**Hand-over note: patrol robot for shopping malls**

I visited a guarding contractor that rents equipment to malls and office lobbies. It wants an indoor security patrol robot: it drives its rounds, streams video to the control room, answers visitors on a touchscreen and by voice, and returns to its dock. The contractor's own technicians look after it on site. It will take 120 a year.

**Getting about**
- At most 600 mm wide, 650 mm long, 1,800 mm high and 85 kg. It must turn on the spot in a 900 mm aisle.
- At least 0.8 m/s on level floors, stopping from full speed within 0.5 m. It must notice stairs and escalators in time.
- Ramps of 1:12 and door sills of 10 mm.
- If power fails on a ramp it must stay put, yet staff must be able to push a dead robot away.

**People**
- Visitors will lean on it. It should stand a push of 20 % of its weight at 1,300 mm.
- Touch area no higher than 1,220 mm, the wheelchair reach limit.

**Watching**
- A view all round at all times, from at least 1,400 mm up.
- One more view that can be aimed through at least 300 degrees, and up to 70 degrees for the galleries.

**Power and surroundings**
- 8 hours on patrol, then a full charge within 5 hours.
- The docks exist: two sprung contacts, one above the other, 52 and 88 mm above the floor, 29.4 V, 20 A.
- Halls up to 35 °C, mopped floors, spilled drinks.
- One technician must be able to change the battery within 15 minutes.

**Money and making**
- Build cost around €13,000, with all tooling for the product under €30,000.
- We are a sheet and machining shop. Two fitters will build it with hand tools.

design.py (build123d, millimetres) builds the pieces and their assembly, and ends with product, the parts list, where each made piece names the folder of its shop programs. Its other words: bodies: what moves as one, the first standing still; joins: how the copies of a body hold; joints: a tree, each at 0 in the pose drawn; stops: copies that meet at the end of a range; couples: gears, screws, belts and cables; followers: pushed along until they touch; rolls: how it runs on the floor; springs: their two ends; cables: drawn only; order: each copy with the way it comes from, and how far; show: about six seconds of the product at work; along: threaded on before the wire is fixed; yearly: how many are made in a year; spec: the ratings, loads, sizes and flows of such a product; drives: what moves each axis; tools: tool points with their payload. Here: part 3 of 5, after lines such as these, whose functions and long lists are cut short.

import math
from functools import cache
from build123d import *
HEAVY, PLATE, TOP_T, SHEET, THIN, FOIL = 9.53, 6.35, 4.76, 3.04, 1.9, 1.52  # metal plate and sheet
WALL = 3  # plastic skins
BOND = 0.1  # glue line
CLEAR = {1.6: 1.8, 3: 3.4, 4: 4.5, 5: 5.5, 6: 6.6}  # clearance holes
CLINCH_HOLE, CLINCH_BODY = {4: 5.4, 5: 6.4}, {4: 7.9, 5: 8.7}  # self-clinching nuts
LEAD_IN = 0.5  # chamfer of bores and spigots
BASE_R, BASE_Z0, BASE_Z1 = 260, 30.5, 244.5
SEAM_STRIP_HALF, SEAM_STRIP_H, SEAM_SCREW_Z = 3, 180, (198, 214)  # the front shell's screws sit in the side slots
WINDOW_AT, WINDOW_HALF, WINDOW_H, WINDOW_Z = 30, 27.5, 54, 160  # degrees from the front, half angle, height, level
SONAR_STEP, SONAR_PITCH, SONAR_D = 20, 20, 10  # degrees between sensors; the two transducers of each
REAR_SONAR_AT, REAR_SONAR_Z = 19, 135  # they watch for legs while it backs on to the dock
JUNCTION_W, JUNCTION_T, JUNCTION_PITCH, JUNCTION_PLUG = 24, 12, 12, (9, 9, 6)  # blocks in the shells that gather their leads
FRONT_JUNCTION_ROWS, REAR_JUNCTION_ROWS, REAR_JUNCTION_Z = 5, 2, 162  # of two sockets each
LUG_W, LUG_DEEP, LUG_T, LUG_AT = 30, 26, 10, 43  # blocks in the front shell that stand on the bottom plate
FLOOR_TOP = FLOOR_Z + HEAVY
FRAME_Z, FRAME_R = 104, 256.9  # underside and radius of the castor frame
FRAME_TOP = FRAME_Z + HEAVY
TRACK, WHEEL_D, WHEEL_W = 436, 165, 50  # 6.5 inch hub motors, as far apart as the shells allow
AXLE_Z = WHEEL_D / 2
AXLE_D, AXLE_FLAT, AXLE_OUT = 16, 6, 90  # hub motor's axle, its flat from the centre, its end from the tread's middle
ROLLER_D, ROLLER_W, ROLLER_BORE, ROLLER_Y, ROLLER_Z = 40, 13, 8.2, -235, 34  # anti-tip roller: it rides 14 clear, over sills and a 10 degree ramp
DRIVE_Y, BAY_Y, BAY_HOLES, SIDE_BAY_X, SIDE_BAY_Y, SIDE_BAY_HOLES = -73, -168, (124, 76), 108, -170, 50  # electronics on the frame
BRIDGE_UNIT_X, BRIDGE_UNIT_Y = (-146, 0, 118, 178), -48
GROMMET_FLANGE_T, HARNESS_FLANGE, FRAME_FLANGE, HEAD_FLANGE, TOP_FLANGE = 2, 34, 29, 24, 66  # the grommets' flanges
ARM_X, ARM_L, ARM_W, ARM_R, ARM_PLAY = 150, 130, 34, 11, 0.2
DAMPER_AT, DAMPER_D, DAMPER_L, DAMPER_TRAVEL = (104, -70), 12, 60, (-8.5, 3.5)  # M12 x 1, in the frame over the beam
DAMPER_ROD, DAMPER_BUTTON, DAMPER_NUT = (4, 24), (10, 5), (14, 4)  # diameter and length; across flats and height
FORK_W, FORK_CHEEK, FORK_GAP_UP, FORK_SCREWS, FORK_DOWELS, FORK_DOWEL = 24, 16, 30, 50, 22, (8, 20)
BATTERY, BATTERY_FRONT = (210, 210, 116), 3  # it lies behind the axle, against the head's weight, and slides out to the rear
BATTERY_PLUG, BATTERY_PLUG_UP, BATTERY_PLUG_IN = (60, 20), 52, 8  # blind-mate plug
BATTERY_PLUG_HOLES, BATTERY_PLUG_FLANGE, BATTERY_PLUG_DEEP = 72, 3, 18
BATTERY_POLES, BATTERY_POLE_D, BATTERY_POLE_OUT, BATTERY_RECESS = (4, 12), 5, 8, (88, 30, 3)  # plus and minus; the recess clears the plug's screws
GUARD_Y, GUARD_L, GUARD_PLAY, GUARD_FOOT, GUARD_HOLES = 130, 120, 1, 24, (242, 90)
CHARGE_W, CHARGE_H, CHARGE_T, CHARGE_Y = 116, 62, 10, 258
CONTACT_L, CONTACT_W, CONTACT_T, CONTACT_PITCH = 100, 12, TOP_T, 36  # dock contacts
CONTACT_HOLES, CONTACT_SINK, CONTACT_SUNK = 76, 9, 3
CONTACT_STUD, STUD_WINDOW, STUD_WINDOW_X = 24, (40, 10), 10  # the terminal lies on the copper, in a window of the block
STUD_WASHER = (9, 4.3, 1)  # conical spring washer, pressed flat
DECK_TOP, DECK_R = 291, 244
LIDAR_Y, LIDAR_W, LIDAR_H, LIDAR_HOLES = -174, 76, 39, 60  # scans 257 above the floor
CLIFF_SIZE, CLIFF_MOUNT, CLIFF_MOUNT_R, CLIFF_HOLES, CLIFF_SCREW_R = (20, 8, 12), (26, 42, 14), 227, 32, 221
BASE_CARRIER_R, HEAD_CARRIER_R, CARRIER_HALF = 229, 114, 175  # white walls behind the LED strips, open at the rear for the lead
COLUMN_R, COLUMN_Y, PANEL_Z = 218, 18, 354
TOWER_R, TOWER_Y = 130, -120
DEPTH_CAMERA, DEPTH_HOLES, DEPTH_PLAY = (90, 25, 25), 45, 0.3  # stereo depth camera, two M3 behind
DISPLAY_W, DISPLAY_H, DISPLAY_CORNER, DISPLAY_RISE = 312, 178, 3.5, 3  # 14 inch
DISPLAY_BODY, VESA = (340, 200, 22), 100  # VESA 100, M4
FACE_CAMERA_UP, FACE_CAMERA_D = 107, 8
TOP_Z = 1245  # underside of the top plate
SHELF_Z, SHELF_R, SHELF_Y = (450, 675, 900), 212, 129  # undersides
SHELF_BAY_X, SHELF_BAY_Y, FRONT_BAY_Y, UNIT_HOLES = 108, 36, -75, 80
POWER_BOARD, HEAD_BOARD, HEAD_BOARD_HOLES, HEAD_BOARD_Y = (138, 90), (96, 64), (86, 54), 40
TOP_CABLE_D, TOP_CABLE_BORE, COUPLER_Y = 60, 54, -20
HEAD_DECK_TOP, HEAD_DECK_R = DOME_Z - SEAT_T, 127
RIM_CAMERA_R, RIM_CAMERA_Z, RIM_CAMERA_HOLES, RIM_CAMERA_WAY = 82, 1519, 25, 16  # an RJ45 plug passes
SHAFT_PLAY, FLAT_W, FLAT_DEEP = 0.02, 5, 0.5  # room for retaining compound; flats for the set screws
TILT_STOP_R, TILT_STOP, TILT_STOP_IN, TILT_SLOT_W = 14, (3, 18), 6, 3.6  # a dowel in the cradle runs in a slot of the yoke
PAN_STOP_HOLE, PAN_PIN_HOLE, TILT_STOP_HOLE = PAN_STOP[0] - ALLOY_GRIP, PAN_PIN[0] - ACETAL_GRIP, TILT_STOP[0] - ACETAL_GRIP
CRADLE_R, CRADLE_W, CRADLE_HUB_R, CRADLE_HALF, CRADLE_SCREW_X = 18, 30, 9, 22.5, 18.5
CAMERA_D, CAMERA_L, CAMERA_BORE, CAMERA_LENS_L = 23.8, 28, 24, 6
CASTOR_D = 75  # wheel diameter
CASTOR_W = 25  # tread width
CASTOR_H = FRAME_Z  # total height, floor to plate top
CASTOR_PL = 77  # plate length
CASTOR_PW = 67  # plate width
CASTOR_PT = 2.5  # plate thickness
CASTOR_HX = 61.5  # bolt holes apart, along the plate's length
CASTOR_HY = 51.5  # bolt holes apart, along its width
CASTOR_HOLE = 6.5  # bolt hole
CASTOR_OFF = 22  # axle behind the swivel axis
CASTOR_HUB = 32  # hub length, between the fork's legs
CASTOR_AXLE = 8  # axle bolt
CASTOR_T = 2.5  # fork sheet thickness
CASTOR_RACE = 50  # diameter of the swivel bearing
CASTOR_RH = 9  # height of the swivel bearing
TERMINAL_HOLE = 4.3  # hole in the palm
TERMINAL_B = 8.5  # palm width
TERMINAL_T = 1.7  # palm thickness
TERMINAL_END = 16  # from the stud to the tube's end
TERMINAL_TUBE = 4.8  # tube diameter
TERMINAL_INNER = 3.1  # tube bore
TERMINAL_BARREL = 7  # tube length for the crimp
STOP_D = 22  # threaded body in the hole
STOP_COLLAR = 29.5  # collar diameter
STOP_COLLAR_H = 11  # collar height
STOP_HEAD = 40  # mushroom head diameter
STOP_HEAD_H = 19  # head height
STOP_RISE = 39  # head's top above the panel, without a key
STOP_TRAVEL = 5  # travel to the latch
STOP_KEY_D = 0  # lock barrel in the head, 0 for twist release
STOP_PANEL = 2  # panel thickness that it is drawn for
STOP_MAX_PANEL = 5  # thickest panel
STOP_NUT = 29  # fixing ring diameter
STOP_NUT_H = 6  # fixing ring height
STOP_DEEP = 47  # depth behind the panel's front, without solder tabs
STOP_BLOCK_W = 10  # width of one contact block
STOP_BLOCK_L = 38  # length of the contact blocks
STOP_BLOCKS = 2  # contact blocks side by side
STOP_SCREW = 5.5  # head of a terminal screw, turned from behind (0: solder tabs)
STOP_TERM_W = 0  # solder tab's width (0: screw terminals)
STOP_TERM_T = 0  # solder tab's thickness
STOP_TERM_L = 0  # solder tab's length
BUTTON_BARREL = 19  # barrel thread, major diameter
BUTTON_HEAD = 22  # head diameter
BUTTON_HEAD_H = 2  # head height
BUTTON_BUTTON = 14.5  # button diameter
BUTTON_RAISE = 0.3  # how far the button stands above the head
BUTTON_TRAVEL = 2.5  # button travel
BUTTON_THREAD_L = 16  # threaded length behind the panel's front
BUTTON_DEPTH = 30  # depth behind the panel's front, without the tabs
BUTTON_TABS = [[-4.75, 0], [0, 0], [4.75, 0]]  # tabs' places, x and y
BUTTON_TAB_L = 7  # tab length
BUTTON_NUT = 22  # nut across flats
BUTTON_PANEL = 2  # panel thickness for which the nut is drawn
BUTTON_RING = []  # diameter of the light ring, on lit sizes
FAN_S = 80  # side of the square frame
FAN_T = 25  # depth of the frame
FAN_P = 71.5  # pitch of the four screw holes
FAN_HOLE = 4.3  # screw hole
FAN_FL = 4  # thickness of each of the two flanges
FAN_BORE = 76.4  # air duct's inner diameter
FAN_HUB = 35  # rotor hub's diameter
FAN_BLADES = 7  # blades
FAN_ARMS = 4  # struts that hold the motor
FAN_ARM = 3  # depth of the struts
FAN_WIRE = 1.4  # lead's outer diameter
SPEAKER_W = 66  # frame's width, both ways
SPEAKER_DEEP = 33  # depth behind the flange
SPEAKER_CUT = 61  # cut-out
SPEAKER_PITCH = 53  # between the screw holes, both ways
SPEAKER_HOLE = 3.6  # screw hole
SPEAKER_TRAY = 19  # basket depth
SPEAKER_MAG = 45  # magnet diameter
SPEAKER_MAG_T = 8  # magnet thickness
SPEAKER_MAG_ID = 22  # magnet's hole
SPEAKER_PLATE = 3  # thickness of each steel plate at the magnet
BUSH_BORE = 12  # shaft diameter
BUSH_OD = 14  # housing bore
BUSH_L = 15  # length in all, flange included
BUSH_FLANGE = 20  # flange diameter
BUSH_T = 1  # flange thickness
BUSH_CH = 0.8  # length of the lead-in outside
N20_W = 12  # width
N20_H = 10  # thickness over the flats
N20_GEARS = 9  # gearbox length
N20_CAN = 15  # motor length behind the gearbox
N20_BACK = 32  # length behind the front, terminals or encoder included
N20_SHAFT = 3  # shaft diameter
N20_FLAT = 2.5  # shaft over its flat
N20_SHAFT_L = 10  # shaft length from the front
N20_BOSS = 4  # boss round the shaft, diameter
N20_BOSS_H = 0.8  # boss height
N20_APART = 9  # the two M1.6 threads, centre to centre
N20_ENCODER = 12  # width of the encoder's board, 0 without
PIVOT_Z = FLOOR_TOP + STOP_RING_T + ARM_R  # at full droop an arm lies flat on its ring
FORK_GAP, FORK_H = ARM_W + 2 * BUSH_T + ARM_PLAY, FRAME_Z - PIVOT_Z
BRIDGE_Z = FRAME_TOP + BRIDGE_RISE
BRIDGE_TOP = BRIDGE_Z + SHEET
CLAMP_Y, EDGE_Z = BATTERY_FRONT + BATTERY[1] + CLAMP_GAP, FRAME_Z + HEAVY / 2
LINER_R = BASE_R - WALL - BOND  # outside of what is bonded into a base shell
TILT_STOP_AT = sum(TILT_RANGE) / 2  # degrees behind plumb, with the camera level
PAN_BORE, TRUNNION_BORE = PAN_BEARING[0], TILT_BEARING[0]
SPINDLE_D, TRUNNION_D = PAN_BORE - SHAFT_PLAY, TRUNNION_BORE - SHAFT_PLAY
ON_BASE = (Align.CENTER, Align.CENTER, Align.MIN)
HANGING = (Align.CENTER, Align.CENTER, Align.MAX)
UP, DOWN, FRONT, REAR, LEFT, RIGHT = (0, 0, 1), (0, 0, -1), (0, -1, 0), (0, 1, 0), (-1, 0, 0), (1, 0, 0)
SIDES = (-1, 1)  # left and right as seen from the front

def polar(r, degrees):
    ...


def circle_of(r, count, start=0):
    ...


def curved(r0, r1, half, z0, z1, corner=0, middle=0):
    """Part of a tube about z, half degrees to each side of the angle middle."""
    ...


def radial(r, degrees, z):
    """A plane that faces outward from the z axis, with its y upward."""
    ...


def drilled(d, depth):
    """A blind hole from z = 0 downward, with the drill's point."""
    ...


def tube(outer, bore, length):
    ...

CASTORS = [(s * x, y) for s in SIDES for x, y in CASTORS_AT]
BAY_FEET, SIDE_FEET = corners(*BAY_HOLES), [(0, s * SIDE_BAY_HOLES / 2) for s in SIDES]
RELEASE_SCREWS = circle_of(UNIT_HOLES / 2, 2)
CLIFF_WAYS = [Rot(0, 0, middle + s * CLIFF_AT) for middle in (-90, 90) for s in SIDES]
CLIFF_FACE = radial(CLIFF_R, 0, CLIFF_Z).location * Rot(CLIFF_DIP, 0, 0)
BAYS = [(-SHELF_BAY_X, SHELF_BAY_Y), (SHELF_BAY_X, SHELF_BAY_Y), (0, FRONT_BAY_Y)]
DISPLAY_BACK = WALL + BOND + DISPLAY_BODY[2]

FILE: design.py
CRADLE_TAPS = [(-CRADLE_SCREW_X, CRADLE_HUB_R, TRUNNION_D / 2), (CRADLE_SCREW_X, CRADLE_HUB_R, TRUNNION_BORE / 2 - FLAT_DEEP),
               (0, CRADLE_R, CAMERA_D / 2)]  # along the axis, mouth, tip
TILT_STOP_SEAT = (*polar(TILT_STOP_R, 180 - TILT_STOP_AT), CRADLE_W / 2)


def make_cradle():
    """Turned about the tilt axis; the camera lies across it."""
    with BuildPart() as cradle:
        Cylinder(CRADLE_R, CRADLE_W)
        chamfer(cradle.edges().filter_by(GeomType.CIRCLE), 1)
        Cylinder(CRADLE_HUB_R, 2 * CRADLE_HALF)
        Hole(TRUNNION_BORE / 2)
        with Locations(Plane.XZ):
            Hole(CAMERA_BORE / 2)
        for z, mouth, _ in CRADLE_TAPS:
            with Locations(Plane((mouth, 0, z), z_dir=RIGHT)):
                Hole(3 / 2, mouth)
        with Locations(TILT_STOP_SEAT):
            add(drilled(TILT_STOP_HOLE, TILT_STOP_IN + 1), mode=Mode.SUBTRACT)
    return cradle.part


# ---------------------------------------------------------------- bought units

HUB_R, HUB_HALF, HUB_SHAFT, HUB_BEARING = 70, 24, 17, (35, 10, 15)  # shell; two 6003 and their distance from the middle
BRAKE_D, BRAKE_L, BRAKE_OFF, BRAKE_DISC, BRAKE_DISC_OFF, BRAKE_AIR = 94, 22, 26, (84, 3), 28.5, 0.2  # inboard, from the tread's middle


def make_hub_stator():
    """Hollow axle with its flat, spider and 27 wound teeth; the tread's middle is z = 0 and the axle points to -z."""
    with BuildPart() as stator:
        with BuildSketch(Plane.XY.offset(-12)):
            Circle(62)
            Circle(40, mode=Mode.SUBTRACT)
            with PolarLocations(56, 27):
                Rectangle(14, 4, mode=Mode.SUBTRACT)
        extrude(amount=24)
        Cylinder(41, 6)
        with Locations((0, 0, HUB_HALF - 4)):
            Cylinder(HUB_SHAFT / 2, 2 * HUB_HALF - 3, align=HANGING)
        Cylinder(AXLE_D / 2, AXLE_OUT, align=HANGING)
        with Locations((0, AXLE_FLAT, -HUB_HALF - 5)):
            Box(AXLE_D, AXLE_D, AXLE_OUT, align=(Align.CENTER, Align.MIN, Align.MAX), mode=Mode.SUBTRACT)
        with Locations((0, 0, -8)):
            Cylinder(4, AXLE_OUT, align=HANGING, mode=Mode.SUBTRACT)  # for the cable
    return stator.part


def make_hub_rotor():
    seat, wide, at = HUB_BEARING
    with BuildPart() as rotor:
        Cylinder(HUB_R, 2 * HUB_HALF)
        chamfer(rotor.edges().filter_by(GeomType.CIRCLE), 1.5)
        Cylinder(HUB_R - 4, 2 * HUB_HALF - 10, mode=Mode.SUBTRACT)
        with Locations((0, 0, at), (0, 0, -at)):
            Cylinder(seat / 2 + 4, wide)
        Cylinder(seat / 2, 2 * at + wide, mode=Mode.SUBTRACT)
        Cylinder(HUB_SHAFT / 2 + 0.2, 2 * HUB_HALF, align=HANGING, mode=Mode.SUBTRACT)  # the lip seal runs here
        with Locations((0, 0, -HUB_HALF)):
            with PolarLocations(HUB_R - 8, 6):
                Cylinder(3.5, 1.5, align=HANGING)  # heads of the cover's screws
    return rotor.part


def make_hub_magnets():
    with BuildPart() as magnets:
        Cylinder(HUB_R - 4, 24)
        Hole(62.6)
    return magnets.part


def make_hub_bearing():
    return tube(HUB_BEARING[0], HUB_SHAFT + 0.06, HUB_BEARING[1])


def make_hub_encoder():
    """1,400 lines and three Hall sensors, on the spider."""
    return tube(64, 48, 5)


def make_hub_brake():
    """On the axle: its springs grip the disc until the coil is fed."""
    with BuildPart() as brake:
        with Locations((0, 0, -BRAKE_OFF)):
            Cylinder(BRAKE_D / 2, BRAKE_L, align=HANGING)
            chamfer(brake.edges().filter_by(GeomType.CIRCLE), 1)
            Cylinder(AXLE_D + 1, BRAKE_DISC_OFF - BRAKE_OFF, align=HANGING, mode=Mode.SUBTRACT)
        with Locations((0, 0, BRAKE_AIR - BRAKE_DISC_OFF)):
            Cylinder(BRAKE_DISC[0] / 2 + 1, BRAKE_DISC[1] + 2 * BRAKE_AIR, align=HANGING, mode=Mode.SUBTRACT)
        Hole(AXLE_D / 2)
    return brake.part


def make_hub_brake_disc():
    with BuildPart() as disc:
        with Locations((0, 0, -HUB_HALF)):
            Cylinder(AXLE_D, BRAKE_DISC_OFF - HUB_HALF, align=HANGING)
        with Locations((0, 0, -BRAKE_DISC_OFF)):
            Cylinder(BRAKE_DISC[0] / 2, BRAKE_DISC[1], align=HANGING)
        Hole(HUB_SHAFT / 2 + 1)
    return disc.part


def make_hub_tyre():
    with BuildPart() as tyre:
        Cylinder(WHEEL_D / 2, WHEEL_W - 5)
        fillet(tyre.edges().filter_by(GeomType.CIRCLE), 8)
        Hole(HUB_R)
        with Locations((0, 0, -9), (0, 0, 6)):
            add(tube(WHEEL_D + 2, WHEEL_D - 4, 3), mode=Mode.SUBTRACT)
    return tyre.part


def make_battery():
    with BuildPart() as pack:
        Box(*BATTERY, align=ON_BASE)
        fillet(pack.edges(), 4)
        socket_face = Plane.XZ.offset(BATTERY[1] / 2) * Pos(0, BATTERY_PLUG_UP)
        with Locations(socket_face):
            Box(*BATTERY_RECESS, align=HANGING, mode=Mode.SUBTRACT)
            with Locations(*[(x, 0) for x in BATTERY_POLES]):
                Hole(BATTERY_POLE_D / 2, BATTERY_PLUG_IN + BATTERY_POLE_OUT + 1)
        with BuildSketch(socket_face):  # socket for power and signals
            RectangleRounded(BATTERY_PLUG[0] + 0.4, BATTERY_PLUG[1] + 0.4, 3)
        extrude(amount=-BATTERY_PLUG_IN - 1, mode=Mode.SUBTRACT)
        with BuildSketch(Plane.XY.offset(0.7 * BATTERY[2])):  # handle
            with Locations((0, BATTERY[1] / 2)):
                RectangleRounded(120, 60, 14)
                RectangleRounded(100, 44, 6, mode=Mode.SUBTRACT)
        extrude(amount=14)
    return pack.part


def make_battery_plug():
    """Its flange lies on z = 0, and its floating nose points to -z."""
    with BuildPart() as plug:
        with BuildSketch(Plane.XY.offset(-SHEET - BATTERY_PLUG_IN)):
            RectangleRounded(*BATTERY_PLUG, 3)
        extrude(amount=SHEET + BATTERY_PLUG_IN + BATTERY_PLUG_DEEP)
        chamfer(plug.edges().group_by(Axis.Z)[0], 2)
        with BuildSketch():
            RectangleRounded(BATTERY_PLUG_HOLES + 12, BATTERY_PLUG[1], 3)
        extrude(amount=BATTERY_PLUG_FLANGE)
        with GridLocations(BATTERY_PLUG_HOLES, 0, 2, 1):
            Hole(CLEAR[4] / 2)
        with Locations(*[(x, 0) for x in BATTERY_POLES]):
            Hole(BATTERY_POLE_D / 2)
    return plug.part


def make_battery_pole():
    """A power pin of the plug, from its crimp barrel at z = 0."""
    with BuildPart() as pin:
        Cylinder(BATTERY_POLE_D / 2, BATTERY_PLUG_DEEP + SHEET + BATTERY_PLUG_IN + BATTERY_POLE_OUT, align=HANGING)
        chamfer(pin.edges().group_by(Axis.Z)[0], 1)
    return pin.part


FLANGE_T, PLUG_H, PLUG_IN, UNIT_TAP = 2.5, 8, 9, 8
TWO_TAPS, FOUR_TAPS = circle_of(UNIT_HOLES / 2, 2, 90), circle_of(UNIT_HOLES / 2, 4)

SHELF_TOPS = [z + SHEET for z in SHELF_Z]


def on_frame(x, y, degrees=0):
    return Location((x, y, FRAME_TOP), (0, 0, degrees))


def on_bridge(bay):
    return Location((BRIDGE_UNIT_X[bay], BRIDGE_UNIT_Y, BRIDGE_TOP), (0, 0, 180))


def on_shelf(level, bay, degrees=0):
    return Location((*BAYS[bay], SHELF_TOPS[level]), (0, 0, degrees))


# name: what it is, grams, finish, case, fixing holes, flange, place, sockets
UNITS = {
    "Servo drive": ("dual hub servo drive 24 V, 2 x 15 A, 30 A peak, CAN, forward and reverse inhibit, with brake resistor", 450, "black aluminium", (108, 88, 32), BAY_FEET, (136, 90), on_frame(0, DRIVE_Y, 180), 6),
    "Contactor": ("two-pole DC contactor 50 A, 24 V coil 2 W with diode", 190, "black plastic", (44, 38, 50), SIDE_FEET, (44, 62), on_frame(-SIDE_BAY_X, SIDE_BAY_Y), 5),
    "Sonar controller": ("eight-channel ultrasonic controller 24 V 1 W", 60, "grey plastic", (56, 38, 20), SIDE_FEET, (56, 62), on_frame(SIDE_BAY_X, SIDE_BAY_Y), 3),
    "Safety relay": ("two-channel safety relay 24 V 2 W, manual reset, off-delay 1 s, brake output", 220, "yellow plastic", (100, 70, 23), SIDE_FEET, None, on_bridge(0), 6),
    "Motion controller": ("motion controller with IMU 24 V 4 W", 220, "aluminium", (108, 80, 10), SIDE_FEET, None, on_bridge(1), 7),
    "Converter 24 V": ("buck-boost DC-DC converter 18 to 36 V in, 24 V 3 A", 160, "aluminium", (50, 70, 20), SIDE_FEET, None, on_bridge(2), 3),
    "Edge evaluator": ("safety edge and cliff evaluator 24 V 1 W, automatic reset, one output pair for each direction", 70, "yellow plastic", (56, 70, 20), SIDE_FEET, None, on_bridge(3), 7),
    "Converter 19 V": ("DC-DC converter 18 to 36 V in, 19 V 8 A", 480, "aluminium", (84, 110, 34), TWO_TAPS, None, on_shelf(0, 1), 4),
    "Converter 12 V": ("DC-DC converter 18 to 36 V in, 12 V 8 A with fused outlets", 420, "aluminium", (96, 110, 30), TWO_TAPS, None, on_shelf(0, 0), 9),
    "Converter 5 V": ("DC-DC converter 18 to 36 V in, 5 V 6 A", 180, "aluminium", (56, 94, 24), TWO_TAPS, None, on_shelf(0, 2, 90), 2),
    "Navigation computer": ("fanless navigation computer 19 V 28 W", 1150, "black aluminium", (114, 114, 54), FOUR_TAPS, None, on_shelf(1, 0), 6),
    "Video computer": ("video analysis computer with 2 TB storage 19 V 30 W", 1250, "dark grey aluminium", (114, 114, 62), FOUR_TAPS, None, on_shelf(1, 1), 7),
    "Ethernet switch": ("8-port PoE Ethernet switch 12 V 4 W", 430, "blue paint", (158, 100, 28), TWO_TAPS, None, on_shelf(1, 2), 9),
    "Router": ("4G and Wi-Fi router 12 V 5 W", 280, "black aluminium", (84, 100, 26), TWO_TAPS, None, on_shelf(2, 0), 4),
    "Amplifier": ("USB audio amplifier with echo canceller 12 V 6 W", 200, "aluminium", (76, 100, 24), TWO_TAPS, None, on_shelf(2, 1), 5),
    "Light controller": ("two-channel LED controller 5 V 4 A", 70, "white plastic", (50, 94, 20), TWO_TAPS, None, on_shelf(2, 2, 90), 4),
    "Head coupler": ("coupler block, 4 x RJ45, USB and LED lead", 90, "grey plastic", (174, 36, 18), circle_of(UNIT_HOLES / 2, 2), None, Location((0, COUPLER_Y, TOP_Z), (0, 180, 0)), 12),
    "Brake release": ("brake release unit 24 V 1 W with 0.8 Ah NiMH reserve, trickle charger, fuse and changeover relay", 480, "yellow plastic", (120, 80, 30), RELEASE_SCREWS, None, Pos(0, 0, DECK_TOP), 4),
}
SOCKETS = {name: row[-1] for name, row in UNITS.items()}


def plugs_of(name):
    """The middle of each plug's top."""
    w, deep, high = UNITS[name][3]
    pitch = (w - 6) / SOCKETS[name]
    return [(pitch * (k - (SOCKETS[name] - 1) / 2), deep / 2 - PLUG_IN, high + PLUG_H) for k in range(SOCKETS[name])]


def make_unit(name):
    """A cased electrical unit with a row of keyed plugs on top; metal cases have fins."""
    _, _, finish, (w, deep, high), holes, flange, *_ = UNITS[name]
    with BuildPart() as unit:
        with BuildSketch():
            RectangleRounded(w, deep, 3)
        extrude(amount=high)
        with Locations(*plugs_of(name)):
            Box(min(12, (w - 6) / SOCKETS[name] - 1), 9, PLUG_H, align=HANGING)
            with Locations((0, 5, -2)):
                Box(2, 2, PLUG_H - 2, align=HANGING)
        if "aluminium" in finish:
            with Locations((0, -10, high)):
                with GridLocations(8, 0, int(w / 8) - 1, 1):
                    Box(2, deep - 26, 5, align=ON_BASE)
        if flange:
            with BuildSketch():
                RectangleRounded(*flange, 3)
            extrude(amount=FLANGE_T)
        with Locations(*holes):
            Cylinder((CLEAR[4] if flange else 4) / 2, UNIT_TAP, align=ON_BASE, mode=Mode.SUBTRACT)
    return unit.part


def make_lidar():
    """Drawn as it hangs: its foot is z = 0."""
    with BuildPart() as lidar:
        with BuildSketch():
            RectangleRounded(LIDAR_W, LIDAR_W, 10)
        extrude(amount=-18)
        Cylinder(LIDAR_W / 2 - 3, LIDAR_H, align=HANGING)
        fillet(lidar.edges().sort_by(Axis.Z)[0], 3)
        with GridLocations(LIDAR_HOLES, LIDAR_HOLES, 2, 2):
            Cylinder(3 / 2, UNIT_TAP, align=HANGING, mode=Mode.SUBTRACT)
    return lidar.part


SONAR_DEEP = 18


def make_sonar():
    """Sender and receiver on one body; z = 0 is the window's outer face."""
    with BuildPart() as sonar:
        with Locations((0, 0, -WALL - 0.2)):
            Box(16, SONAR_PITCH + 14, SONAR_DEEP - WALL - 0.2, align=HANGING)
        with Locations((0, 0, -1)):
            with GridLocations(0, SONAR_PITCH, 1, 2):
                Cylinder(SONAR_D / 2, WALL, align=HANGING)
    return sonar.part


def junction_plugs(rows):
    """The middle of each plug's top, row by row from below."""
    return [(s * JUNCTION_PITCH / 2, JUNCTION_PITCH * (row - (rows - 1) / 2), JUNCTION_T + JUNCTION_PLUG[2]) for row in range(rows) for s in SIDES]


def make_junction(rows):
    """Taped on by its back, z = 0."""
    with BuildPart() as block:
        with BuildSketch():
            RectangleRounded(JUNCTION_W, rows * JUNCTION_PITCH + 4, 3)
        extrude(amount=JUNCTION_T)
        with Locations(*junction_plugs(rows)):
            Box(*JUNCTION_PLUG, align=HANGING)
    return block.part


def make_cliff_sensor():
    """Its face is z = 0."""
    with BuildPart() as sensor:
        Box(*CLIFF_SIZE, align=HANGING)
        with GridLocations(CLIFF_SIZE[1], 0, 2, 1):
            Hole(2, 0.5)  # sender and receiver
    return sensor.part


def make_depth_camera():
    long, high, deep = DEPTH_CAMERA
    with BuildPart() as camera:
        with BuildSketch():
            SlotOverall(long, high)
        extrude(amount=-deep)
        with Locations(*[(x, 0) for x in DEPTH_LENSES]):
            Hole(4.5, 1.5)
        with Locations((0, 0, -deep)):
            with GridLocations(DEPTH_HOLES, 0, 2, 1):
                Cylinder(3 / 2, 4, align=ON_BASE, mode=Mode.SUBTRACT)
    return camera.part


DEPTH_LENSES = (-33, -12, 17, 32)  # two imagers, the projector and the colour camera


def make_depth_lens():
    return tube(9, 3, 1.2)


def make_display():
    """Open-frame touch monitor; z = 0 is the housing's face."""
    with BuildPart() as display:
        with Locations((0, 0, -WALL - BOND)):
            Box(*DISPLAY_BODY, align=HANGING)
        with Locations((0, 0, -DISPLAY_BACK)):
            with GridLocations(VESA, VESA, 2, 2):
                Cylinder(4 / 2, UNIT_TAP, align=ON_BASE, mode=Mode.SUBTRACT)
    return display.part


def make_display_glass():
    with BuildPart() as glass:
        with BuildSketch(Plane.XY.offset(-WALL - BOND)):
            RectangleRounded(DISPLAY_W - 1, DISPLAY_H - 1, 3)
        extrude(amount=WALL - 0.5)
    return glass.part


def make_face_camera():
    with BuildPart() as camera:
        with Locations((0, 0, -WALL - BOND)):
            Box(38, 11, 6, align=HANGING)
        with Locations((0, 0, -0.5)):
            Cylinder(FACE_CAMERA_D / 2 - 0.3, WALL, align=HANGING)
    return camera.part


def make_microphone():
    with BuildPart() as array:
        Box(46, 46, 8, align=HANGING)
        with BuildSketch():
            RectangleRounded(40, 40, 2)
        extrude(amount=-2, mode=Mode.SUBTRACT)  # inside its gasket
    return array.part


def make_rim_camera():
    """Stands on the head deck and looks along +x."""
    high = RIM_CAMERA_Z - HEAD_DECK_TOP
    with BuildPart() as camera:
        with BuildSketch():
            RectangleRounded(22, 32, 3)
        extrude(amount=high + 11)
        with Locations(Plane((0, 0, high), z_dir=RIGHT)):
            Cylinder(7, 24, align=ON_BASE)
        chamfer(camera.edges().sort_by(Axis.X)[-1], 1.5)
        with GridLocations(0, RIM_CAMERA_HOLES, 1, 2):
            Cylinder(3 / 2, UNIT_TAP, align=ON_BASE, mode=Mode.SUBTRACT)
    return camera.part


def make_gimbal_camera():
    """Looks along +z."""
    with BuildPart() as camera:
        Cylinder(CAMERA_D / 2, CAMERA_L)
        Cylinder(9, CAMERA_L / 2 + CAMERA_LENS_L, align=ON_BASE)
        with Locations((0, 0, CAMERA_L / 2 + CAMERA_LENS_L)):
            Hole(6.5, 1.5)
    return camera.part


LED_W, LED_H = 2.5, 10


def led_strip(carrier_r):
    """Stuck to the outside of its carrier, so that it shines out through the light ring."""
    return curved(carrier_r + BOND, carrier_r + BOND + LED_W, CARRIER_HALF, 0, LED_H)


def make_base_leds():
    return led_strip(BASE_CARRIER_R)


def make_head_leds():
    return led_strip(HEAD_CARRIER_R)


ANTENNA_H = 12


def make_antenna():
    with BuildPart() as antenna:
        Cylinder(20, ANTENNA_H, align=ON_BASE)
        fillet(antenna.edges().sort_by(Axis.Z)[-1], 5)
    return antenna.part


def make_grommet(hole, bore, flange, panel):
    """The panel lies under z = 0."""
    with BuildPart() as grommet:
        with Locations((0, 0, GROMMET_FLANGE_T / 2), (0, 0, -panel - GROMMET_FLANGE_T / 2)):
            Cylinder(flange / 2, GROMMET_FLANGE_T)
        fillet(grommet.edges(), 0.2 * GROMMET_FLANGE_T)
        Cylinder(hole / 2, panel, align=HANGING)
        Hole(bore / 2)
    return grommet.part


def make_inner_ring(bore, outside, width):
    return tube(bore + 0.32 * (outside - bore), bore, width)


def make_outer_ring(bore, outside, width):
    return tube(outside, bore + 0.32 * (outside - bore) + 0.3, width)


def make_castor_plate():
    with BuildPart() as plate:
        with Locations((0, 0, -CASTOR_PT / 2)):
            Box(CASTOR_PL, CASTOR_PW, CASTOR_PT)
        fillet(plate.edges().filter_by(Axis.Z), 2.5 * CASTOR_PT)
        with GridLocations(CASTOR_HX, CASTOR_HY, 2, 2):
            Hole(CASTOR_HOLE / 2)
        with Locations((0, 0, -CASTOR_PT)):  # upper ball race
            Cone(0.36 * CASTOR_RACE, 0.46 * CASTOR_RACE, 0.45 * CASTOR_RH, rotation=(180, 0, 0), align=(Align.CENTER, Align.CENTER, Align.MIN))
        floor = CASTOR_PT + CASTOR_RH + CASTOR_T
        Cylinder(CASTOR_AXLE / 2 + 1, floor + 0.2, align=HANGING)  # king pin, riveted under the fork
        with Locations((0, 0, -floor - 0.2)):
            Cone(0.8 * CASTOR_AXLE + 1, 0.6 * CASTOR_AXLE, 0.3 * CASTOR_AXLE, rotation=(180, 0, 0), align=(Align.CENTER, Align.CENTER, Align.MIN))
        Cylinder(0.8 * CASTOR_AXLE, CASTOR_PT, mode=Mode.SUBTRACT)  # the pin's head lies sunk in the plate
    return plate.part


def make_castor_fork():
    top, axle = -CASTOR_PT - CASTOR_RH, CASTOR_D / 2 - CASTOR_H
    with BuildPart() as fork:
        with BuildSketch(Plane.YZ):  # bent sheet: a crown and two legs
            with Locations((0, top - CASTOR_H)):
                RectangleRounded(CASTOR_HUB + 2 * CASTOR_T, 2 * CASTOR_H, 2.5 * CASTOR_T)
                RectangleRounded(CASTOR_HUB, 2 * CASTOR_H - 2 * CASTOR_T, 1.5 * CASTOR_T, mode=Mode.SUBTRACT)
        extrude(amount=2 * CASTOR_D, both=True)
        with BuildSketch(Plane.XZ):  # outline from the side
            with Locations((-CASTOR_OFF, axle)):
                Circle(1.3 * CASTOR_AXLE)
            with Locations((0, top - CASTOR_RH / 2)):
                Rectangle(CASTOR_RACE, CASTOR_RH)
            make_hull()
        extrude(amount=CASTOR_D, both=True, mode=Mode.INTERSECT)
        with Locations((0, 0, top)):  # lower ball race
            Cone(CASTOR_RACE / 2, 0.46 * CASTOR_RACE, 0.5 * CASTOR_RH, align=(Align.CENTER, Align.CENTER, Align.MIN))
        with Locations((0, 0, top)):
            Cylinder(CASTOR_AXLE / 2 + 1.1, 3 * CASTOR_RH, mode=Mode.SUBTRACT)
        with Locations(Location((-CASTOR_OFF, 0, axle), (90, 0, 0))):
            Cylinder(CASTOR_AXLE / 2, CASTOR_HUB + 2 * CASTOR_T + 1.6 * CASTOR_AXLE)
        for side in (-1, 1):  # bolt head and nut
            with BuildSketch(Plane((-CASTOR_OFF, side * (CASTOR_HUB / 2 + CASTOR_T), axle), (1, 0, 0), (0, side, 0))):
                RegularPolygon(0.8 * CASTOR_AXLE, 6, major_radius=False)
            extrude(amount=0.65 * CASTOR_AXLE)
    return fork.part


def make_castor_wheel():
    with BuildPart() as wheel:
        with Locations(Location((-CASTOR_OFF, 0, CASTOR_D / 2 - CASTOR_H), (90, 0, 0))):
            Cylinder(CASTOR_D / 2, CASTOR_W)
        fillet(wheel.edges().filter_by(GeomType.CIRCLE), 0.16 * CASTOR_W)
        for side in (-1, 1):
            with Locations(Location((-CASTOR_OFF, side * CASTOR_W / 2, CASTOR_D / 2 - CASTOR_H), (90, 0, 0))):
                Cylinder(0.38 * CASTOR_D, 0.06 * CASTOR_W, mode=Mode.SUBTRACT)  # the rim lies in from the tread
                Cylinder(0.33 * CASTOR_D, 0.6 * CASTOR_W, mode=Mode.SUBTRACT)
        with Locations(Location((-CASTOR_OFF, 0, CASTOR_D / 2 - CASTOR_H), (90, 0, 0))):
            Cylinder(0.9 * CASTOR_AXLE + 2, CASTOR_HUB - 0.4)
            Cylinder(CASTOR_AXLE / 2 + 0.1, 2 * CASTOR_HUB, mode=Mode.SUBTRACT)
    return wheel.part


def make_roller():
    with BuildPart() as roller:
        Cylinder(ROLLER_D / 2, ROLLER_W)
        fillet(roller.edges().filter_by(GeomType.CIRCLE), 2)
        Hole(ROLLER_BORE / 2)
    return roller.part


def make_damper_body():
    """Threaded all along; its mouth is z = 0."""
    with BuildPart() as body:
        Cylinder(DAMPER_D / 2, DAMPER_L, align=ON_BASE)
        chamfer(body.edges().filter_by(GeomType.CIRCLE), LEAD_IN)
        Cylinder(DAMPER_ROD[0] / 2 + 0.03, DAMPER_ROD[1] + 1, align=ON_BASE, mode=Mode.SUBTRACT)
        with Locations((0, 0, DAMPER_L)):
            Box(DAMPER_D, 1.6, 2, align=HANGING, mode=Mode.SUBTRACT)  # for the screwdriver
    return body.part


def make_damper_plunger():
    """Its button's face is z = 0."""
    with BuildPart() as plunger:
        Cylinder(DAMPER_BUTTON[0] / 2, DAMPER_BUTTON[1], align=ON_BASE)
        fillet(plunger.edges().sort_by(Axis.Z)[0], 3)
        Cylinder(DAMPER_ROD[0] / 2, DAMPER_BUTTON[1] + DAMPER_ROD[1], align=ON_BASE)
    return plunger.part


def make_damper_nut():
    with BuildPart() as nut:
        with BuildSketch():
            RegularPolygon(DAMPER_NUT[0] / 2, 6, major_radius=False)
        extrude(amount=DAMPER_NUT[1])
        Hole(DAMPER_D / 2)
    return nut.part


def make_ring_terminal():
    """Its palm lies on z = 0, and the wire leaves along +x."""
    with BuildPart() as terminal:
        with BuildSketch():
            Circle(TERMINAL_B / 2)
            with Locations((TERMINAL_B / 4, 0)):
                Rectangle(TERMINAL_B / 2 + 0.6, TERMINAL_B)
            Circle(TERMINAL_HOLE / 2, mode=Mode.SUBTRACT)
        extrude(amount=TERMINAL_T)
        with BuildSketch(Plane.YZ.offset(STUD_WASHER[0] / 2)):  # the flat palm opens into the tube
            with Locations((0, TERMINAL_T / 2)):
                RectangleRounded(TERMINAL_B, TERMINAL_T, 0.2 * TERMINAL_T)
        with BuildSketch(Plane.YZ.offset(TERMINAL_END - TERMINAL_BARREL)):
            with Locations((0, TERMINAL_TUBE / 2)):
                RectangleRounded(TERMINAL_TUBE, TERMINAL_TUBE, TERMINAL_TUBE / 2 - 0.02)
        loft()
        with Locations(Plane.YZ.offset(TERMINAL_END) * Pos(0, TERMINAL_TUBE / 2)):
            Cylinder(TERMINAL_TUBE / 2, TERMINAL_BARREL, align=HANGING)
            Cylinder(TERMINAL_INNER / 2, TERMINAL_BARREL, align=HANGING, mode=Mode.SUBTRACT)
    return terminal.part


def make_spring_washer():
    return tube(*STUD_WASHER)


def make_stop_body():
    with BuildPart() as body:
        Cylinder(STOP_COLLAR / 2, STOP_COLLAR_H, align=(Align.CENTER, Align.CENTER, Align.MIN))
        fillet(body.edges().group_by(Axis.Z)[-1], 1.2)
        Cylinder(STOP_D / 2, STOP_MAX_PANEL + STOP_NUT_H + 2, rotation=(180, 0, 0), align=(Align.CENTER, Align.CENTER, Align.MIN))
        with Locations((0, 0, STOP_COLLAR_H)):
            Cylinder(0.41 * STOP_D + 0.15, 2 * STOP_TRAVEL + 2, mode=Mode.SUBTRACT)  # the head's stem slides here
    return body.part


def make_stop_head():
    with BuildPart() as head:
        with Locations((0, 0, STOP_RISE - STOP_HEAD_H / 2)):
            Cylinder(STOP_HEAD / 2, STOP_HEAD_H)
        fillet(head.edges().group_by(Axis.Z)[-1], 0.5 * STOP_HEAD_H)
        fillet(head.edges().group_by(Axis.Z)[0], 1.5)
        with Locations((0, 0, STOP_COLLAR_H - 0.8)):
            Cylinder(0.41 * STOP_D, STOP_RISE - STOP_COLLAR_H - 2, align=(Align.CENTER, Align.CENTER, Align.MIN))
        if STOP_KEY_D:
            with Locations((0, 0, STOP_RISE - 1)):
                Cylinder(STOP_KEY_D / 2, 5, align=(Align.CENTER, Align.CENTER, Align.MIN))
            with Locations((0, 0, STOP_RISE + 4)):
                Box(2, 0.55 * STOP_KEY_D, 6, mode=Mode.SUBTRACT)  # keyway
        else:
            with BuildSketch(Plane.XY.offset(STOP_RISE)):  # arrows that show the way to turn
                for a in (0, 120, 240):
                    SlotArc(CenterArc((0, 0), 0.19 * STOP_HEAD, a, 60), 0.035 * STOP_HEAD)
                    with Locations(Location((0.19 * STOP_HEAD * math.cos(math.radians(a)), 0.19 * STOP_HEAD * math.sin(math.radians(a)), 0), (0, 0, a + 30))):
                        RegularPolygon(0.07 * STOP_HEAD, 3)
            extrude(amount=-0.7, mode=Mode.SUBTRACT)
    return head.part


def make_stop_nut():
    with BuildPart() as nut:
        with Locations((0, 0, -STOP_PANEL - STOP_NUT_H / 2)):
            Cylinder(STOP_NUT / 2, STOP_NUT_H)
            with PolarLocations(STOP_NUT / 2, 12):
                Cylinder(0.05 * STOP_NUT, STOP_NUT_H, mode=Mode.SUBTRACT)
            Cylinder(STOP_D / 2, STOP_NUT_H, mode=Mode.SUBTRACT)
    return nut.part


def make_stop_contacts():
    top = -STOP_MAX_PANEL - STOP_NUT_H - 2
    with BuildPart() as contacts:
        with Locations((0, 0, top - 3)):
            Box(STOP_COLLAR, STOP_COLLAR, 6)  # coupling on the body's end
        fillet(contacts.edges().filter_by(Axis.Z), 2)
        with Locations((0, 0, (top - 6 - STOP_DEEP) / 2)):
            with GridLocations(STOP_BLOCK_W, 0, STOP_BLOCKS, 1):
                Box(STOP_BLOCK_W - 0.3, STOP_BLOCK_L, STOP_DEEP + top - 6)
        if STOP_SCREW:
            with GridLocations(STOP_BLOCK_W, STOP_BLOCK_L, STOP_BLOCKS, 2):
                with Locations((0, 0, 8 - STOP_DEEP)):
                    Box(4.5, 12, 4.5, mode=Mode.SUBTRACT)  # the wire goes in at the block's end
            with GridLocations(STOP_BLOCK_W, STOP_BLOCK_L - 10, STOP_BLOCKS, 2):
                with Locations((0, 0, -STOP_DEEP)):
                    Cylinder(STOP_SCREW / 2 + 0.5, 6, mode=Mode.SUBTRACT)
                with Locations((0, 0, 2.2 - STOP_DEEP)):
                    Cylinder(STOP_SCREW / 2, 2.4)  # terminal screw, sunk
                with Locations((0, 0, 1 - STOP_DEEP)):
                    Box(STOP_SCREW, 1, 1.6, mode=Mode.SUBTRACT)
        else:
            with Locations((0, 0, -STOP_DEEP - STOP_TERM_L / 2)):
                with GridLocations(STOP_BLOCK_W, STOP_BLOCK_L - 1.6 * STOP_TERM_W, STOP_BLOCKS, 2):
                    Box(STOP_TERM_W, STOP_TERM_T, STOP_TERM_L)
    return contacts.part


def make_button_body():
    with BuildPart() as body:
        with Locations((0, 0, BUTTON_HEAD_H / 2)):
            Cylinder(BUTTON_HEAD / 2, BUTTON_HEAD_H)
        chamfer(body.edges().sort_by(Axis.Z)[-1], 0.8)
        with Locations((0, 0, -BUTTON_THREAD_L / 2)):
            Cylinder(BUTTON_BARREL / 2, BUTTON_THREAD_L)
        with Locations((0, 0, -BUTTON_DEPTH / 2)):
            Cylinder(BUTTON_BARREL / 2 - 1, BUTTON_DEPTH)  # plastic switch block
        with Locations(*[(x, y, -BUTTON_DEPTH - BUTTON_TAB_L / 2) for x, y in BUTTON_TABS]):
            Box(0.5, 2.2 if BUTTON_BARREL < 14 else 2.8, BUTTON_TAB_L)
        with Locations(*[Location((x, y, -BUTTON_DEPTH - BUTTON_TAB_L + 2), (0, 90, 0)) for x, y in BUTTON_TABS]):
            Cylinder(0.6, 1, mode=Mode.SUBTRACT)
        for ring in BUTTON_RING:  # light ring round the button
            with Locations((0, 0, BUTTON_HEAD_H)):
                Cylinder(ring / 2, 0.5, mode=Mode.SUBTRACT)
        with Locations((0, 0, BUTTON_HEAD_H - 2.6 - BUTTON_TRAVEL)):
            Cylinder(BUTTON_BUTTON / 2 + 0.1, 9, align=(Align.CENTER, Align.CENTER, Align.MIN), mode=Mode.SUBTRACT)
    return body.part


def make_button_button():
    with BuildPart() as button:
        with Locations((0, 0, BUTTON_HEAD_H - 2.5)):
            Cylinder(BUTTON_BUTTON / 2, 2.5 + BUTTON_RAISE, align=(Align.CENTER, Align.CENTER, Align.MIN))
        fillet(button.edges().sort_by(Axis.Z)[-1], 0.25)
    return button.part


def make_button_nut():
    with BuildPart() as nut:
        with BuildSketch(Plane.XY.offset(-BUTTON_PANEL)):
            RegularPolygon(BUTTON_NUT / 2, 6, major_radius=False)
            Circle(BUTTON_BARREL / 2 + 0.04, mode=Mode.SUBTRACT)
        extrude(amount=-3)
    return nut.part


def make_fan_frame():
    with BuildPart() as frame:
        with BuildSketch(Plane.XY, Plane.XY.offset(FAN_T - FAN_FL)):
            RectangleRounded(FAN_S, FAN_S, (FAN_S - FAN_P) * 0.42)
        extrude(amount=FAN_FL)
        with Locations((0, 0, FAN_T / 2)):
            Cylinder(FAN_S / 2 - 0.2, FAN_T)
            Cylinder(FAN_BORE / 2, FAN_T, mode=Mode.SUBTRACT)
        with Locations((0, 0, FAN_ARM / 2)):
            Cylinder(FAN_HUB / 2, FAN_ARM)  # motor's base, with the circuit board inside
        reach = (FAN_BORE + 1 - FAN_HUB) / 2 + 1
        for k in range(FAN_ARMS):
            with Locations(Location((0, 0, 0), (0, 0, 360 / FAN_ARMS * k - 90)) * Location((FAN_HUB / 2 - 1 + reach / 2, 0, FAN_ARM / 2))):
                Box(reach, 2 * FAN_WIRE + 1.4, FAN_ARM)
        with Locations(*[(x, y, FAN_T / 2) for x in (-FAN_P / 2, FAN_P / 2) for y in (-FAN_P / 2, FAN_P / 2)]):
            Cylinder(FAN_HOLE / 2, FAN_T, mode=Mode.SUBTRACT)
        with Locations((0, -FAN_HUB / 2 + 1 - FAN_S / 2, FAN_WIRE / 2)):
            Box(2 * FAN_WIRE + 0.1, FAN_S, FAN_WIRE + 0.1, mode=Mode.SUBTRACT)  # the leads' channel, out through the flange
    return frame.part


def make_fan_rotor():
    low, high = FAN_ARM + 0.4, FAN_T - 0.5
    tall, tip = high - low - 0.8, FAN_BORE / 2 - 0.012 * FAN_S - 0.1
    with BuildPart() as blade:
        for r, lean in ((FAN_HUB / 2 - 0.6, 48), (tip + 2, 28)):
            c, s = math.cos(math.radians(lean)), math.sin(math.radians(lean))
            half = tall / s / 2 * 0.94
            with BuildSketch(Plane((r, 0, (low + high) / 2), (0, c, s), (1, 0, 0))):
                with BuildLine():
                    ThreePointArc((-half, 0), (0, half * 0.14 + 0.5 + FAN_S / 150), (half, 0))
                    ThreePointArc((half, 0), (0, half * 0.14), (-half, 0))
                make_face()
        loft()
        with Locations((0, 0, (low + high) / 2)):
            Cylinder(tip, high - low, mode=Mode.INTERSECT)
    with BuildPart() as rotor:
        with Locations((0, 0, (low + high) / 2)):
            Cylinder(FAN_HUB / 2, high - low)
        fillet(rotor.edges().group_by(Axis.Z)[-1], FAN_HUB * 0.04)
        for k in range(FAN_BLADES):
            add(blade.part.rotate(Axis.Z, 360 / FAN_BLADES * k))
    return rotor.part


def make_fan_leads():
    start, end = -FAN_HUB / 2 + 0.9, -FAN_S / 2 - 12  # the first 12 mm of about 300
    with BuildPart() as leads:
        with Locations(*[Location((x, (start + end) / 2, FAN_WIRE / 2), (90, 0, 0)) for x in (-FAN_WIRE / 2, FAN_WIRE / 2)]):
            Cylinder(FAN_WIRE / 2 - 0.02, start - end)
    return leads.part


def make_speaker_frame():
    a, b = SPEAKER_CUT / 2 - 1.5, min(SPEAKER_MAG / 2 + 3, SPEAKER_CUT / 2 - 2)
    with BuildPart() as frame:
        with BuildSketch(Plane.XZ):  # 0.8 mm sheet, pressed to a bowl
            with BuildLine():
                Polyline((0, -SPEAKER_TRAY), (b, -SPEAKER_TRAY), (a + 0.9, 0), (a + 0.9, 0.8), (a, 0.8), (b - 0.9, -SPEAKER_TRAY + 0.8), (0, -SPEAKER_TRAY + 0.8), close=True)
            make_face()
        revolve(axis=Axis.Z)
        with PolarLocations((a + b) / 2, 4):
            with Locations((0, 0, -SPEAKER_TRAY * 0.48)):
                Box(12, SPEAKER_CUT * 0.42, SPEAKER_TRAY * 0.5, mode=Mode.SUBTRACT)  # windows behind the cone
        with BuildSketch():
            with BuildSketch(mode=Mode.PRIVATE) as rounds:
                Circle(SPEAKER_W / 2)
                with GridLocations(SPEAKER_PITCH, SPEAKER_PITCH, 2, 2):
                    Circle(SPEAKER_HOLE)
            make_hull(rounds.sketch.edges())
            Circle(a, mode=Mode.SUBTRACT)
            with GridLocations(SPEAKER_PITCH, SPEAKER_PITCH, 2, 2):
                Circle(SPEAKER_HOLE / 2, mode=Mode.SUBTRACT)
        extrude(amount=0.8)
        with Locations((0, 0, -SPEAKER_TRAY), (0, 0, -SPEAKER_TRAY - SPEAKER_PLATE - SPEAKER_MAG_T)):
            Cylinder(SPEAKER_MAG / 2 - 1, SPEAKER_PLATE, align=(Align.CENTER, Align.CENTER, Align.MAX))
        with Locations((0, 0, -SPEAKER_TRAY)):
            Cylinder(SPEAKER_MAG_ID / 2 - 2, SPEAKER_DEEP - SPEAKER_TRAY, align=(Align.CENTER, Align.CENTER, Align.MAX))  # the pole
    return frame.part


def make_speaker_magnet():
    with BuildPart() as magnet:
        with Locations((0, 0, -SPEAKER_TRAY - SPEAKER_PLATE)):
            Cylinder(SPEAKER_MAG / 2, SPEAKER_MAG_T, align=(Align.CENTER, Align.CENTER, Align.MAX))
            Cylinder(SPEAKER_MAG_ID / 2, SPEAKER_MAG_T, align=(Align.CENTER, Align.CENTER, Align.MAX), mode=Mode.SUBTRACT)
        chamfer(magnet.edges().filter_by(GeomType.CIRCLE), 0.5)
    return magnet.part


def make_speaker_cone():
    a, c, low, roll = SPEAKER_CUT / 2 - 1.5, SPEAKER_MAG_ID / 2 - 1.4, -SPEAKER_TRAY + 2.5, 0.08 * SPEAKER_W
    with BuildPart() as cone:
        with BuildSketch(Plane.XZ):  # edge, half-round roll, cone and dust cap: one curve drawn twice, 0.4 mm apart
            with BuildLine():
                for z in (0.8, 1.2):
                    Line((a + 1.5, z), (a - 0.5, z))
                    ThreePointArc((a - 0.5, z), (a - 0.5 - roll / 2, z + 0.35 * roll), (a - 0.5 - roll, z))
                    Line((a - 0.5 - roll, z), (c, low + z))
                    ThreePointArc((c, low + z), (c / 2, low + z + 0.26 * c), (0, low + z + 0.35 * c))
                Line((a + 1.5, 0.8), (a + 1.5, 1.2))
                Line((0, low + 0.35 * c + 0.8), (0, low + 0.35 * c + 1.2))
            make_face()
        revolve(axis=Axis.Z)
        with BuildSketch(Plane.XY.offset(0.8)):  # the card ring that holds the edge down
            Circle(SPEAKER_W / 2 - 0.5)
            Circle(a + 0.5, mode=Mode.SUBTRACT)
            with GridLocations(SPEAKER_PITCH, SPEAKER_PITCH, 2, 2):
                Circle(SPEAKER_HOLE, mode=Mode.SUBTRACT)
        extrude(amount=1.2)
    return cone.part


def make_speaker_terminals():
    inner = SPEAKER_MAG / 2 - 0.9
    long = min(SPEAKER_CUT / 2 - 0.8, SPEAKER_MAG / 2 + 8) - inner  # so that the tags pass the cut-out
    with BuildPart() as terminals:
        with Locations((0, -inner, -SPEAKER_TRAY)):
            Box(10, 2.8, 1, align=(Align.CENTER, Align.MAX, Align.MAX))  # fibre board under the bowl's floor
        with Locations((-3, -inner, -SPEAKER_TRAY - 1), (3, -inner, -SPEAKER_TRAY - 1)):
            Box(2.4, long, 0.5, align=(Align.CENTER, Align.MAX, Align.MAX))
    return terminals.part


def make_bush_bush():
    with BuildPart() as bush:
        with Locations((0, 0, BUSH_T - BUSH_L)):
            Cylinder(BUSH_OD / 2, BUSH_L, align=(Align.CENTER, Align.CENTER, Align.MIN))
        chamfer(bush.edges().filter_by(GeomType.CIRCLE).sort_by(Axis.Z)[0], BUSH_CH, BUSH_CH * math.tan(math.radians(30)), reference=bush.faces().filter_by(GeomType.CYLINDER)[0])
        Cylinder(BUSH_FLANGE / 2, BUSH_T, align=(Align.CENTER, Align.CENTER, Align.MIN))
        Cylinder(BUSH_BORE / 2, 3 * BUSH_L, mode=Mode.SUBTRACT)
        rims = bush.edges().filter_by(GeomType.CIRCLE)
        chamfer(rims.group_by(Axis.Z)[-1].sort_by(SortBy.RADIUS)[0], 0.3 * BUSH_T)
        fillet(rims.group_by(Axis.Z)[-1].sort_by(SortBy.RADIUS)[-1], 0.2 * BUSH_T)
    return bush.part


def make_n20_motor():
    end = -N20_GEARS - N20_CAN
    top = Align.CENTER, Align.CENTER, Align.MAX
    with BuildPart() as motor:
        Box(N20_W, N20_H, 1.5, align=top)  # front plate
        with Locations((0, 0, -N20_GEARS + 1)):
            Box(N20_W, N20_H, 1, align=top)
        with Locations((N20_W / 2 - 1.1, 1.1 - N20_H / 2, -0.5), (1.1 - N20_W / 2, N20_H / 2 - 1.1, -0.5)):
            Cylinder(1, N20_GEARS - 1, align=top)  # posts between the plates
        with Locations((-1.8, -1.8, 0.8 - N20_GEARS)):
            Cylinder(2.9, 3.2, align=(Align.CENTER, Align.CENTER, Align.MIN))  # a middle gear
        Cylinder(N20_BOSS / 2, N20_BOSS_H, align=(Align.CENTER, Align.CENTER, Align.MIN))
        Cylinder(N20_SHAFT / 2 + 0.03, 4, mode=Mode.SUBTRACT)
        with Locations((-N20_APART / 2, 0, 0), (N20_APART / 2, 0, 0)):
            Cylinder(0.8, 4, mode=Mode.SUBTRACT)
        with BuildSketch(Plane.XY.offset(-N20_GEARS)):
            Circle(N20_W / 2)
            Rectangle(N20_W + 1, N20_H, mode=Mode.INTERSECT)
        extrude(amount=-N20_CAN)
        with Locations((0, 0, end)):
            Cylinder(2.5, 1, align=top)  # rear bearing
        with Locations((-4, 0, end), (4, 0, end)):
            Box(0.4, 1.8, 3, align=top)  # terminals
        if N20_ENCODER:
            with Locations((0, 0, end - 2)):
                Box(N20_ENCODER, N20_H, 1, align=top)
                Cylinder(0.5, 4, align=top)
            with Locations((0, 0, -N20_BACK)):
                Cylinder(3.8, 3, align=(Align.CENTER, Align.CENTER, Align.MIN))  # magnet on the motor's rear shaft
    return motor.part


def make_n20_shaft():
    with BuildPart() as shaft:
        with Locations((0, 0, -4.5)):
            Cylinder(N20_SHAFT / 2, N20_SHAFT_L + 4.5, align=(Align.CENTER, Align.CENTER, Align.MIN))
        with Locations((0, N20_FLAT - N20_SHAFT / 2, N20_BOSS_H + 0.2)):
            Box(N20_SHAFT, N20_SHAFT, N20_SHAFT_L, align=(Align.CENTER, Align.MIN, Align.MIN), mode=Mode.SUBTRACT)
        with BuildSketch(Plane.XY.offset(-4.5)):
            Circle(3.3)
            with PolarLocations(3.5, 22):
                Rectangle(0.9, 0.5)  # teeth of the last gear
        extrude(amount=2.8)
    return shaft.part


# ---------------------------------------------------------------- standard fasteners

KEY = {1.6: 1.5, 2: 0.9, 3: 2, 4: 2.5, 5: 3, 6: 4}
CAP_HEAD = {1.6: (3, 1.5), 4: (7, 3), 5: (8.5, 4), 6: (10, 5)}  # diameter, key
BUTTON_HEAD_SIZE = {3: (5.7, 1.65), 4: (7.6, 2.2), 5: (9.5, 2.75), 6: (10.5, 3.3)}
SCREW_FLANGE = {4: (9.4, 0.8, 0.7), 6: (13.6, 1.2, 1)}  # diameter, thickness, pitch
PAN_HEAD = {2.9: (5.5, 2.4), 4.2: (8, 3.5)}


def make_screw(standard, d, length):
    with BuildPart() as screw:
        Cylinder(d / 2, length, align=HANGING)
        chamfer(screw.edges().sort_by(Axis.Z)[0], 0.1 * d)
        key, top, socket = KEY.get(d), 0, 0.45 * d
        if standard == "ISO4762":
            (across, key), top = CAP_HEAD[d], d
            Cylinder(across / 2, top, align=ON_BASE)
            chamfer(screw.edges().sort_by(Axis.Z)[-1], 0.08 * d)
        elif standard == "ISO10642":
            Cone(d / 2, 1.12 * d, 0.62 * d, align=HANGING)
        elif standard == "ISO4026":
            key = 0.9 if d == 2 else d / 2
        else:
            across, top = (PAN_HEAD if standard == "TAPPING" else BUTTON_HEAD_SIZE)[d]
            Cylinder(across / 2, top, align=ON_BASE)
            fillet(screw.edges().sort_by(Axis.Z)[-1], 0.75 * top)
            socket = 0.6 * top
            if standard == "ISO7380-2":
                Cylinder(SCREW_FLANGE[d][0] / 2, SCREW_FLANGE[d][1], align=ON_BASE)
        with BuildSketch(Plane.XY.offset(top)):
            if standard == "TAPPING":
                Rectangle(d, 0.2 * d)
                Rectangle(0.2 * d, d)
            else:
                RegularPolygon(key / 2, 6, major_radius=False)
        extrude(amount=-socket, mode=Mode.SUBTRACT)
    return screw.part


SHOULDER = {10: (1.25, 13, 6.25, 2.8, 16, 7, 5), 12: (1.5, 16, 7.91, 3, 18, 8, 6)}  # pitch, thread's length, neck and its length, head and its height, key
SHOULDER_PLAY = 0.04  # f9


def make_shoulder_screw(d, length, thread):
    """The end of its shoulder lies on z = 0."""
    pitch, long, neck, neck_l, head, high, key = SHOULDER[d]
    with BuildPart() as screw:
        Cylinder((d - SHOULDER_PLAY) / 2, length, align=ON_BASE)
        with Locations((0, 0, length)):
            Cylinder(head / 2, high, align=ON_BASE)
        chamfer([screw.edges().sort_by(Axis.Z)[k] for k in (0, -1)], 0.03 * d)
        with BuildSketch(Plane.XY.offset(length + high)):
            RegularPolygon(key / 2, 6, major_radius=False)
        extrude(amount=-0.6 * high, mode=Mode.SUBTRACT)
        Cylinder(neck / 2, neck_l, align=HANGING)
        with Locations((0, 0, -neck_l)):
            Cylinder(thread / 2, long - neck_l, align=HANGING)
        chamfer(screw.edges().sort_by(Axis.Z)[0], 0.6 * pitch)
    return screw.part


def make_dowel(d, length):
    with BuildPart() as dowel:
        Cylinder(d / 2, length, align=ON_BASE)
        chamfer(dowel.edges().filter_by(GeomType.CIRCLE), 0.1 * d)
    return dowel.part


LOCK_NUT = {4: (7, 3.2, 1.8)}  # across flats, hexagon, collar


def make_lock_nut(d):
    flats, high, collar = LOCK_NUT[d]
    with BuildPart() as nut:
        with BuildSketch():
            RegularPolygon(flats / 2, 6, major_radius=False)
        extrude(amount=high)
        Cylinder(0.46 * flats, high + collar, align=ON_BASE)
        Hole(d / 2)
    return nut.part


def make_clinch_nut(d):
    with BuildPart() as nut:
        Cylinder(CLINCH_BODY[d] / 2, 2, align=ON_BASE)
        Cylinder(CLINCH_HOLE[d] / 2, 0.9, align=HANGING)
        Hole(d / 2)
    return nut.part


STANDOFF_SIZE = {3: (5.5, 0.5, 6), 4: (7, 0.7, 8)}  # across flats, pitch, stud

def make_standoff(d, length):
    flats, pitch, stud = STANDOFF_SIZE[d]
    with BuildPart() as standoff:
        Cylinder(0.59 * flats, length, align=ON_BASE)
        chamfer(standoff.edges().filter_by(GeomType.CIRCLE), 0.08 * flats)
        with BuildSketch():
            RegularPolygon(flats / 2, 6, major_radius=False, rotation=30)
        extrude(amount=length, mode=Mode.INTERSECT)
        with Locations((0, 0, length)):
            Hole(d / 2, stud)
        Cylinder(d / 2 - 0.65 * pitch, 1.5 * pitch, align=HANGING)  # undercut
        with Locations((0, 0, -1.5 * pitch)):
            Cylinder(d / 2, stud - 1.5 * pitch, align=HANGING)
        chamfer(standoff.edges().group_by(Axis.Z)[0], 0.6 * pitch)
    return standoff.part


# ---------------------------------------------------------------- where everything stands

def spots(points, z, way=UP):
    """Places at a level; their z axes point that way, as a screw's head does."""
    return [Plane((x, y, z), z_dir=way).location for x, y in points]


def within(places, inner):
    return [p * q for p in places for q in inner]


def turned(degrees, z=0, y=0):
    return Location((0, y, z), (0, 0, degrees))


FLIP = Rot(180, 0, 0)
HEAD = Pos(0, TOWER_Y)
REAR_FRAME = turned(90, 0, COLUMN_Y)
ARMS = [Pos(s * ARM_X, -ARM_L, PIVOT_Z) for s in SIDES]
FORKS = [arm * Rot(0, 0, a) for arm, a in zip(ARMS, (180, 0))]
PIVOT_SCREWS = within(FORKS, [Plane.YZ.offset(-FORK_GAP / 2).location])
FORK_PINS = within(FORKS, [Pos(s * FORK_DOWELS / 2, 0, FORK_H + HEAVY - LEAD_IN - FORK_DOWEL[1]) for s in SIDES])
BUSHES = within(ARMS, [Plane((s * ARM_W / 2, 0, 0), z_dir=(s, 0, 0)).location for s in SIDES])
HUBS = [Plane((s * TRACK / 2, 0, AXLE_Z), x_dir=(0, 0, -s), z_dir=(s, 0, 0)).location for s in SIDES]  # flats to the rear
CAPS = [Plane((s * ARM_X, AXLE_FLAT, AXLE_Z), x_dir=LEFT, z_dir=REAR).location for s in SIDES]
CASTOR_PLATES = spots(CASTORS, FRAME_Z)
CASTOR_FORKS = [p * Rot(0, 0, -90) for p in CASTOR_PLATES]  # trailing
ROLLER_PLACE = Plane((0, ROLLER_Y, ROLLER_Z), z_dir=RIGHT).location
BRIDGE_PLACE, GUARD_PLACE = (Plane((0, y, z), x_dir=RIGHT, z_dir=FRONT).location for y, z in ((0, BRIDGE_Z), (GUARD_Y, FRAME_TOP)))
BATTERY_STOP_PLACE = Plane((0, BATTERY_FRONT, FRAME_TOP), x_dir=FRONT, z_dir=LEFT).location
BATTERY_PLUG_PLACE = Plane((0, BATTERY_FRONT - SHEET, FRAME_TOP + BATTERY_PLUG_UP), x_dir=RIGHT, z_dir=FRONT).location
CLAMP_PLACE = Plane((0, CLAMP_Y, EDGE_Z), x_dir=LEFT, z_dir=REAR).location
CHARGE_PLACE = Pos(0, CHARGE_Y, FLOOR_TOP)
CONTACTS = [Plane((0, CHARGE_Y - CONTACT_SUNK, FLOOR_TOP + (CHARGE_H + s * CONTACT_PITCH) / 2), x_dir=(s, 0, 0), z_dir=REAR).location for s in SIDES]
CONTACT_BOLTS = [(-CONTACT_HOLES / 2, 0), (CONTACT_HOLES / 2, 0)]
TERMINALS = within(CONTACTS, [Pos(CONTACT_STUD, 0) * Rot(0, 180, 0)])
BOARD_RISE = 10
POWER_BOARD_PLACE, HEAD_BOARD_PLACE = turned(180, FRAME_TOP + BOARD_RISE, BAY_Y), Pos(0, HEAD_BOARD_Y, TOP_Z - BOARD_RISE) * Rot(0, 180, 0)
POWER_BOARD_SCREWS = [(x, BAY_Y + y) for x, y in BAY_FEET]
WINDOWS = [turned(-90 + s * WINDOW_AT, WINDOW_Z) for s in SIDES]
SONARS = [*within(WINDOWS, [radial(BASE_R, a, 0).location for a in (-SONAR_STEP, 0, SONAR_STEP)]), *[radial(BASE_R, 90 - s * REAR_SONAR_AT, REAR_SONAR_Z).location for s in SIDES]]
FRONT_JUNCTION, REAR_JUNCTION = (radial(math.sqrt((r - BOND) ** 2 - (JUNCTION_W / 2) ** 2), a, z).location * Rot(0, 180, 0)
                                 for r, a, z in ((LINER_R - WALL, -90, WINDOW_Z), (BASE_R - WALL, 90, REAR_JUNCTION_Z)))
BASE_LUGS = [turned(s * LUG_AT - 90, FLOOR_TOP) for s in SIDES]
SEAM_SCREWS = [radial(LINER_R, a, z).location for a in (180, 0) for z in SEAM_SCREW_Z]
CLIFFS = within(CLIFF_WAYS, [CLIFF_FACE])
LIDAR_PLACE = Pos(0, LIDAR_Y, DECK_TOP)
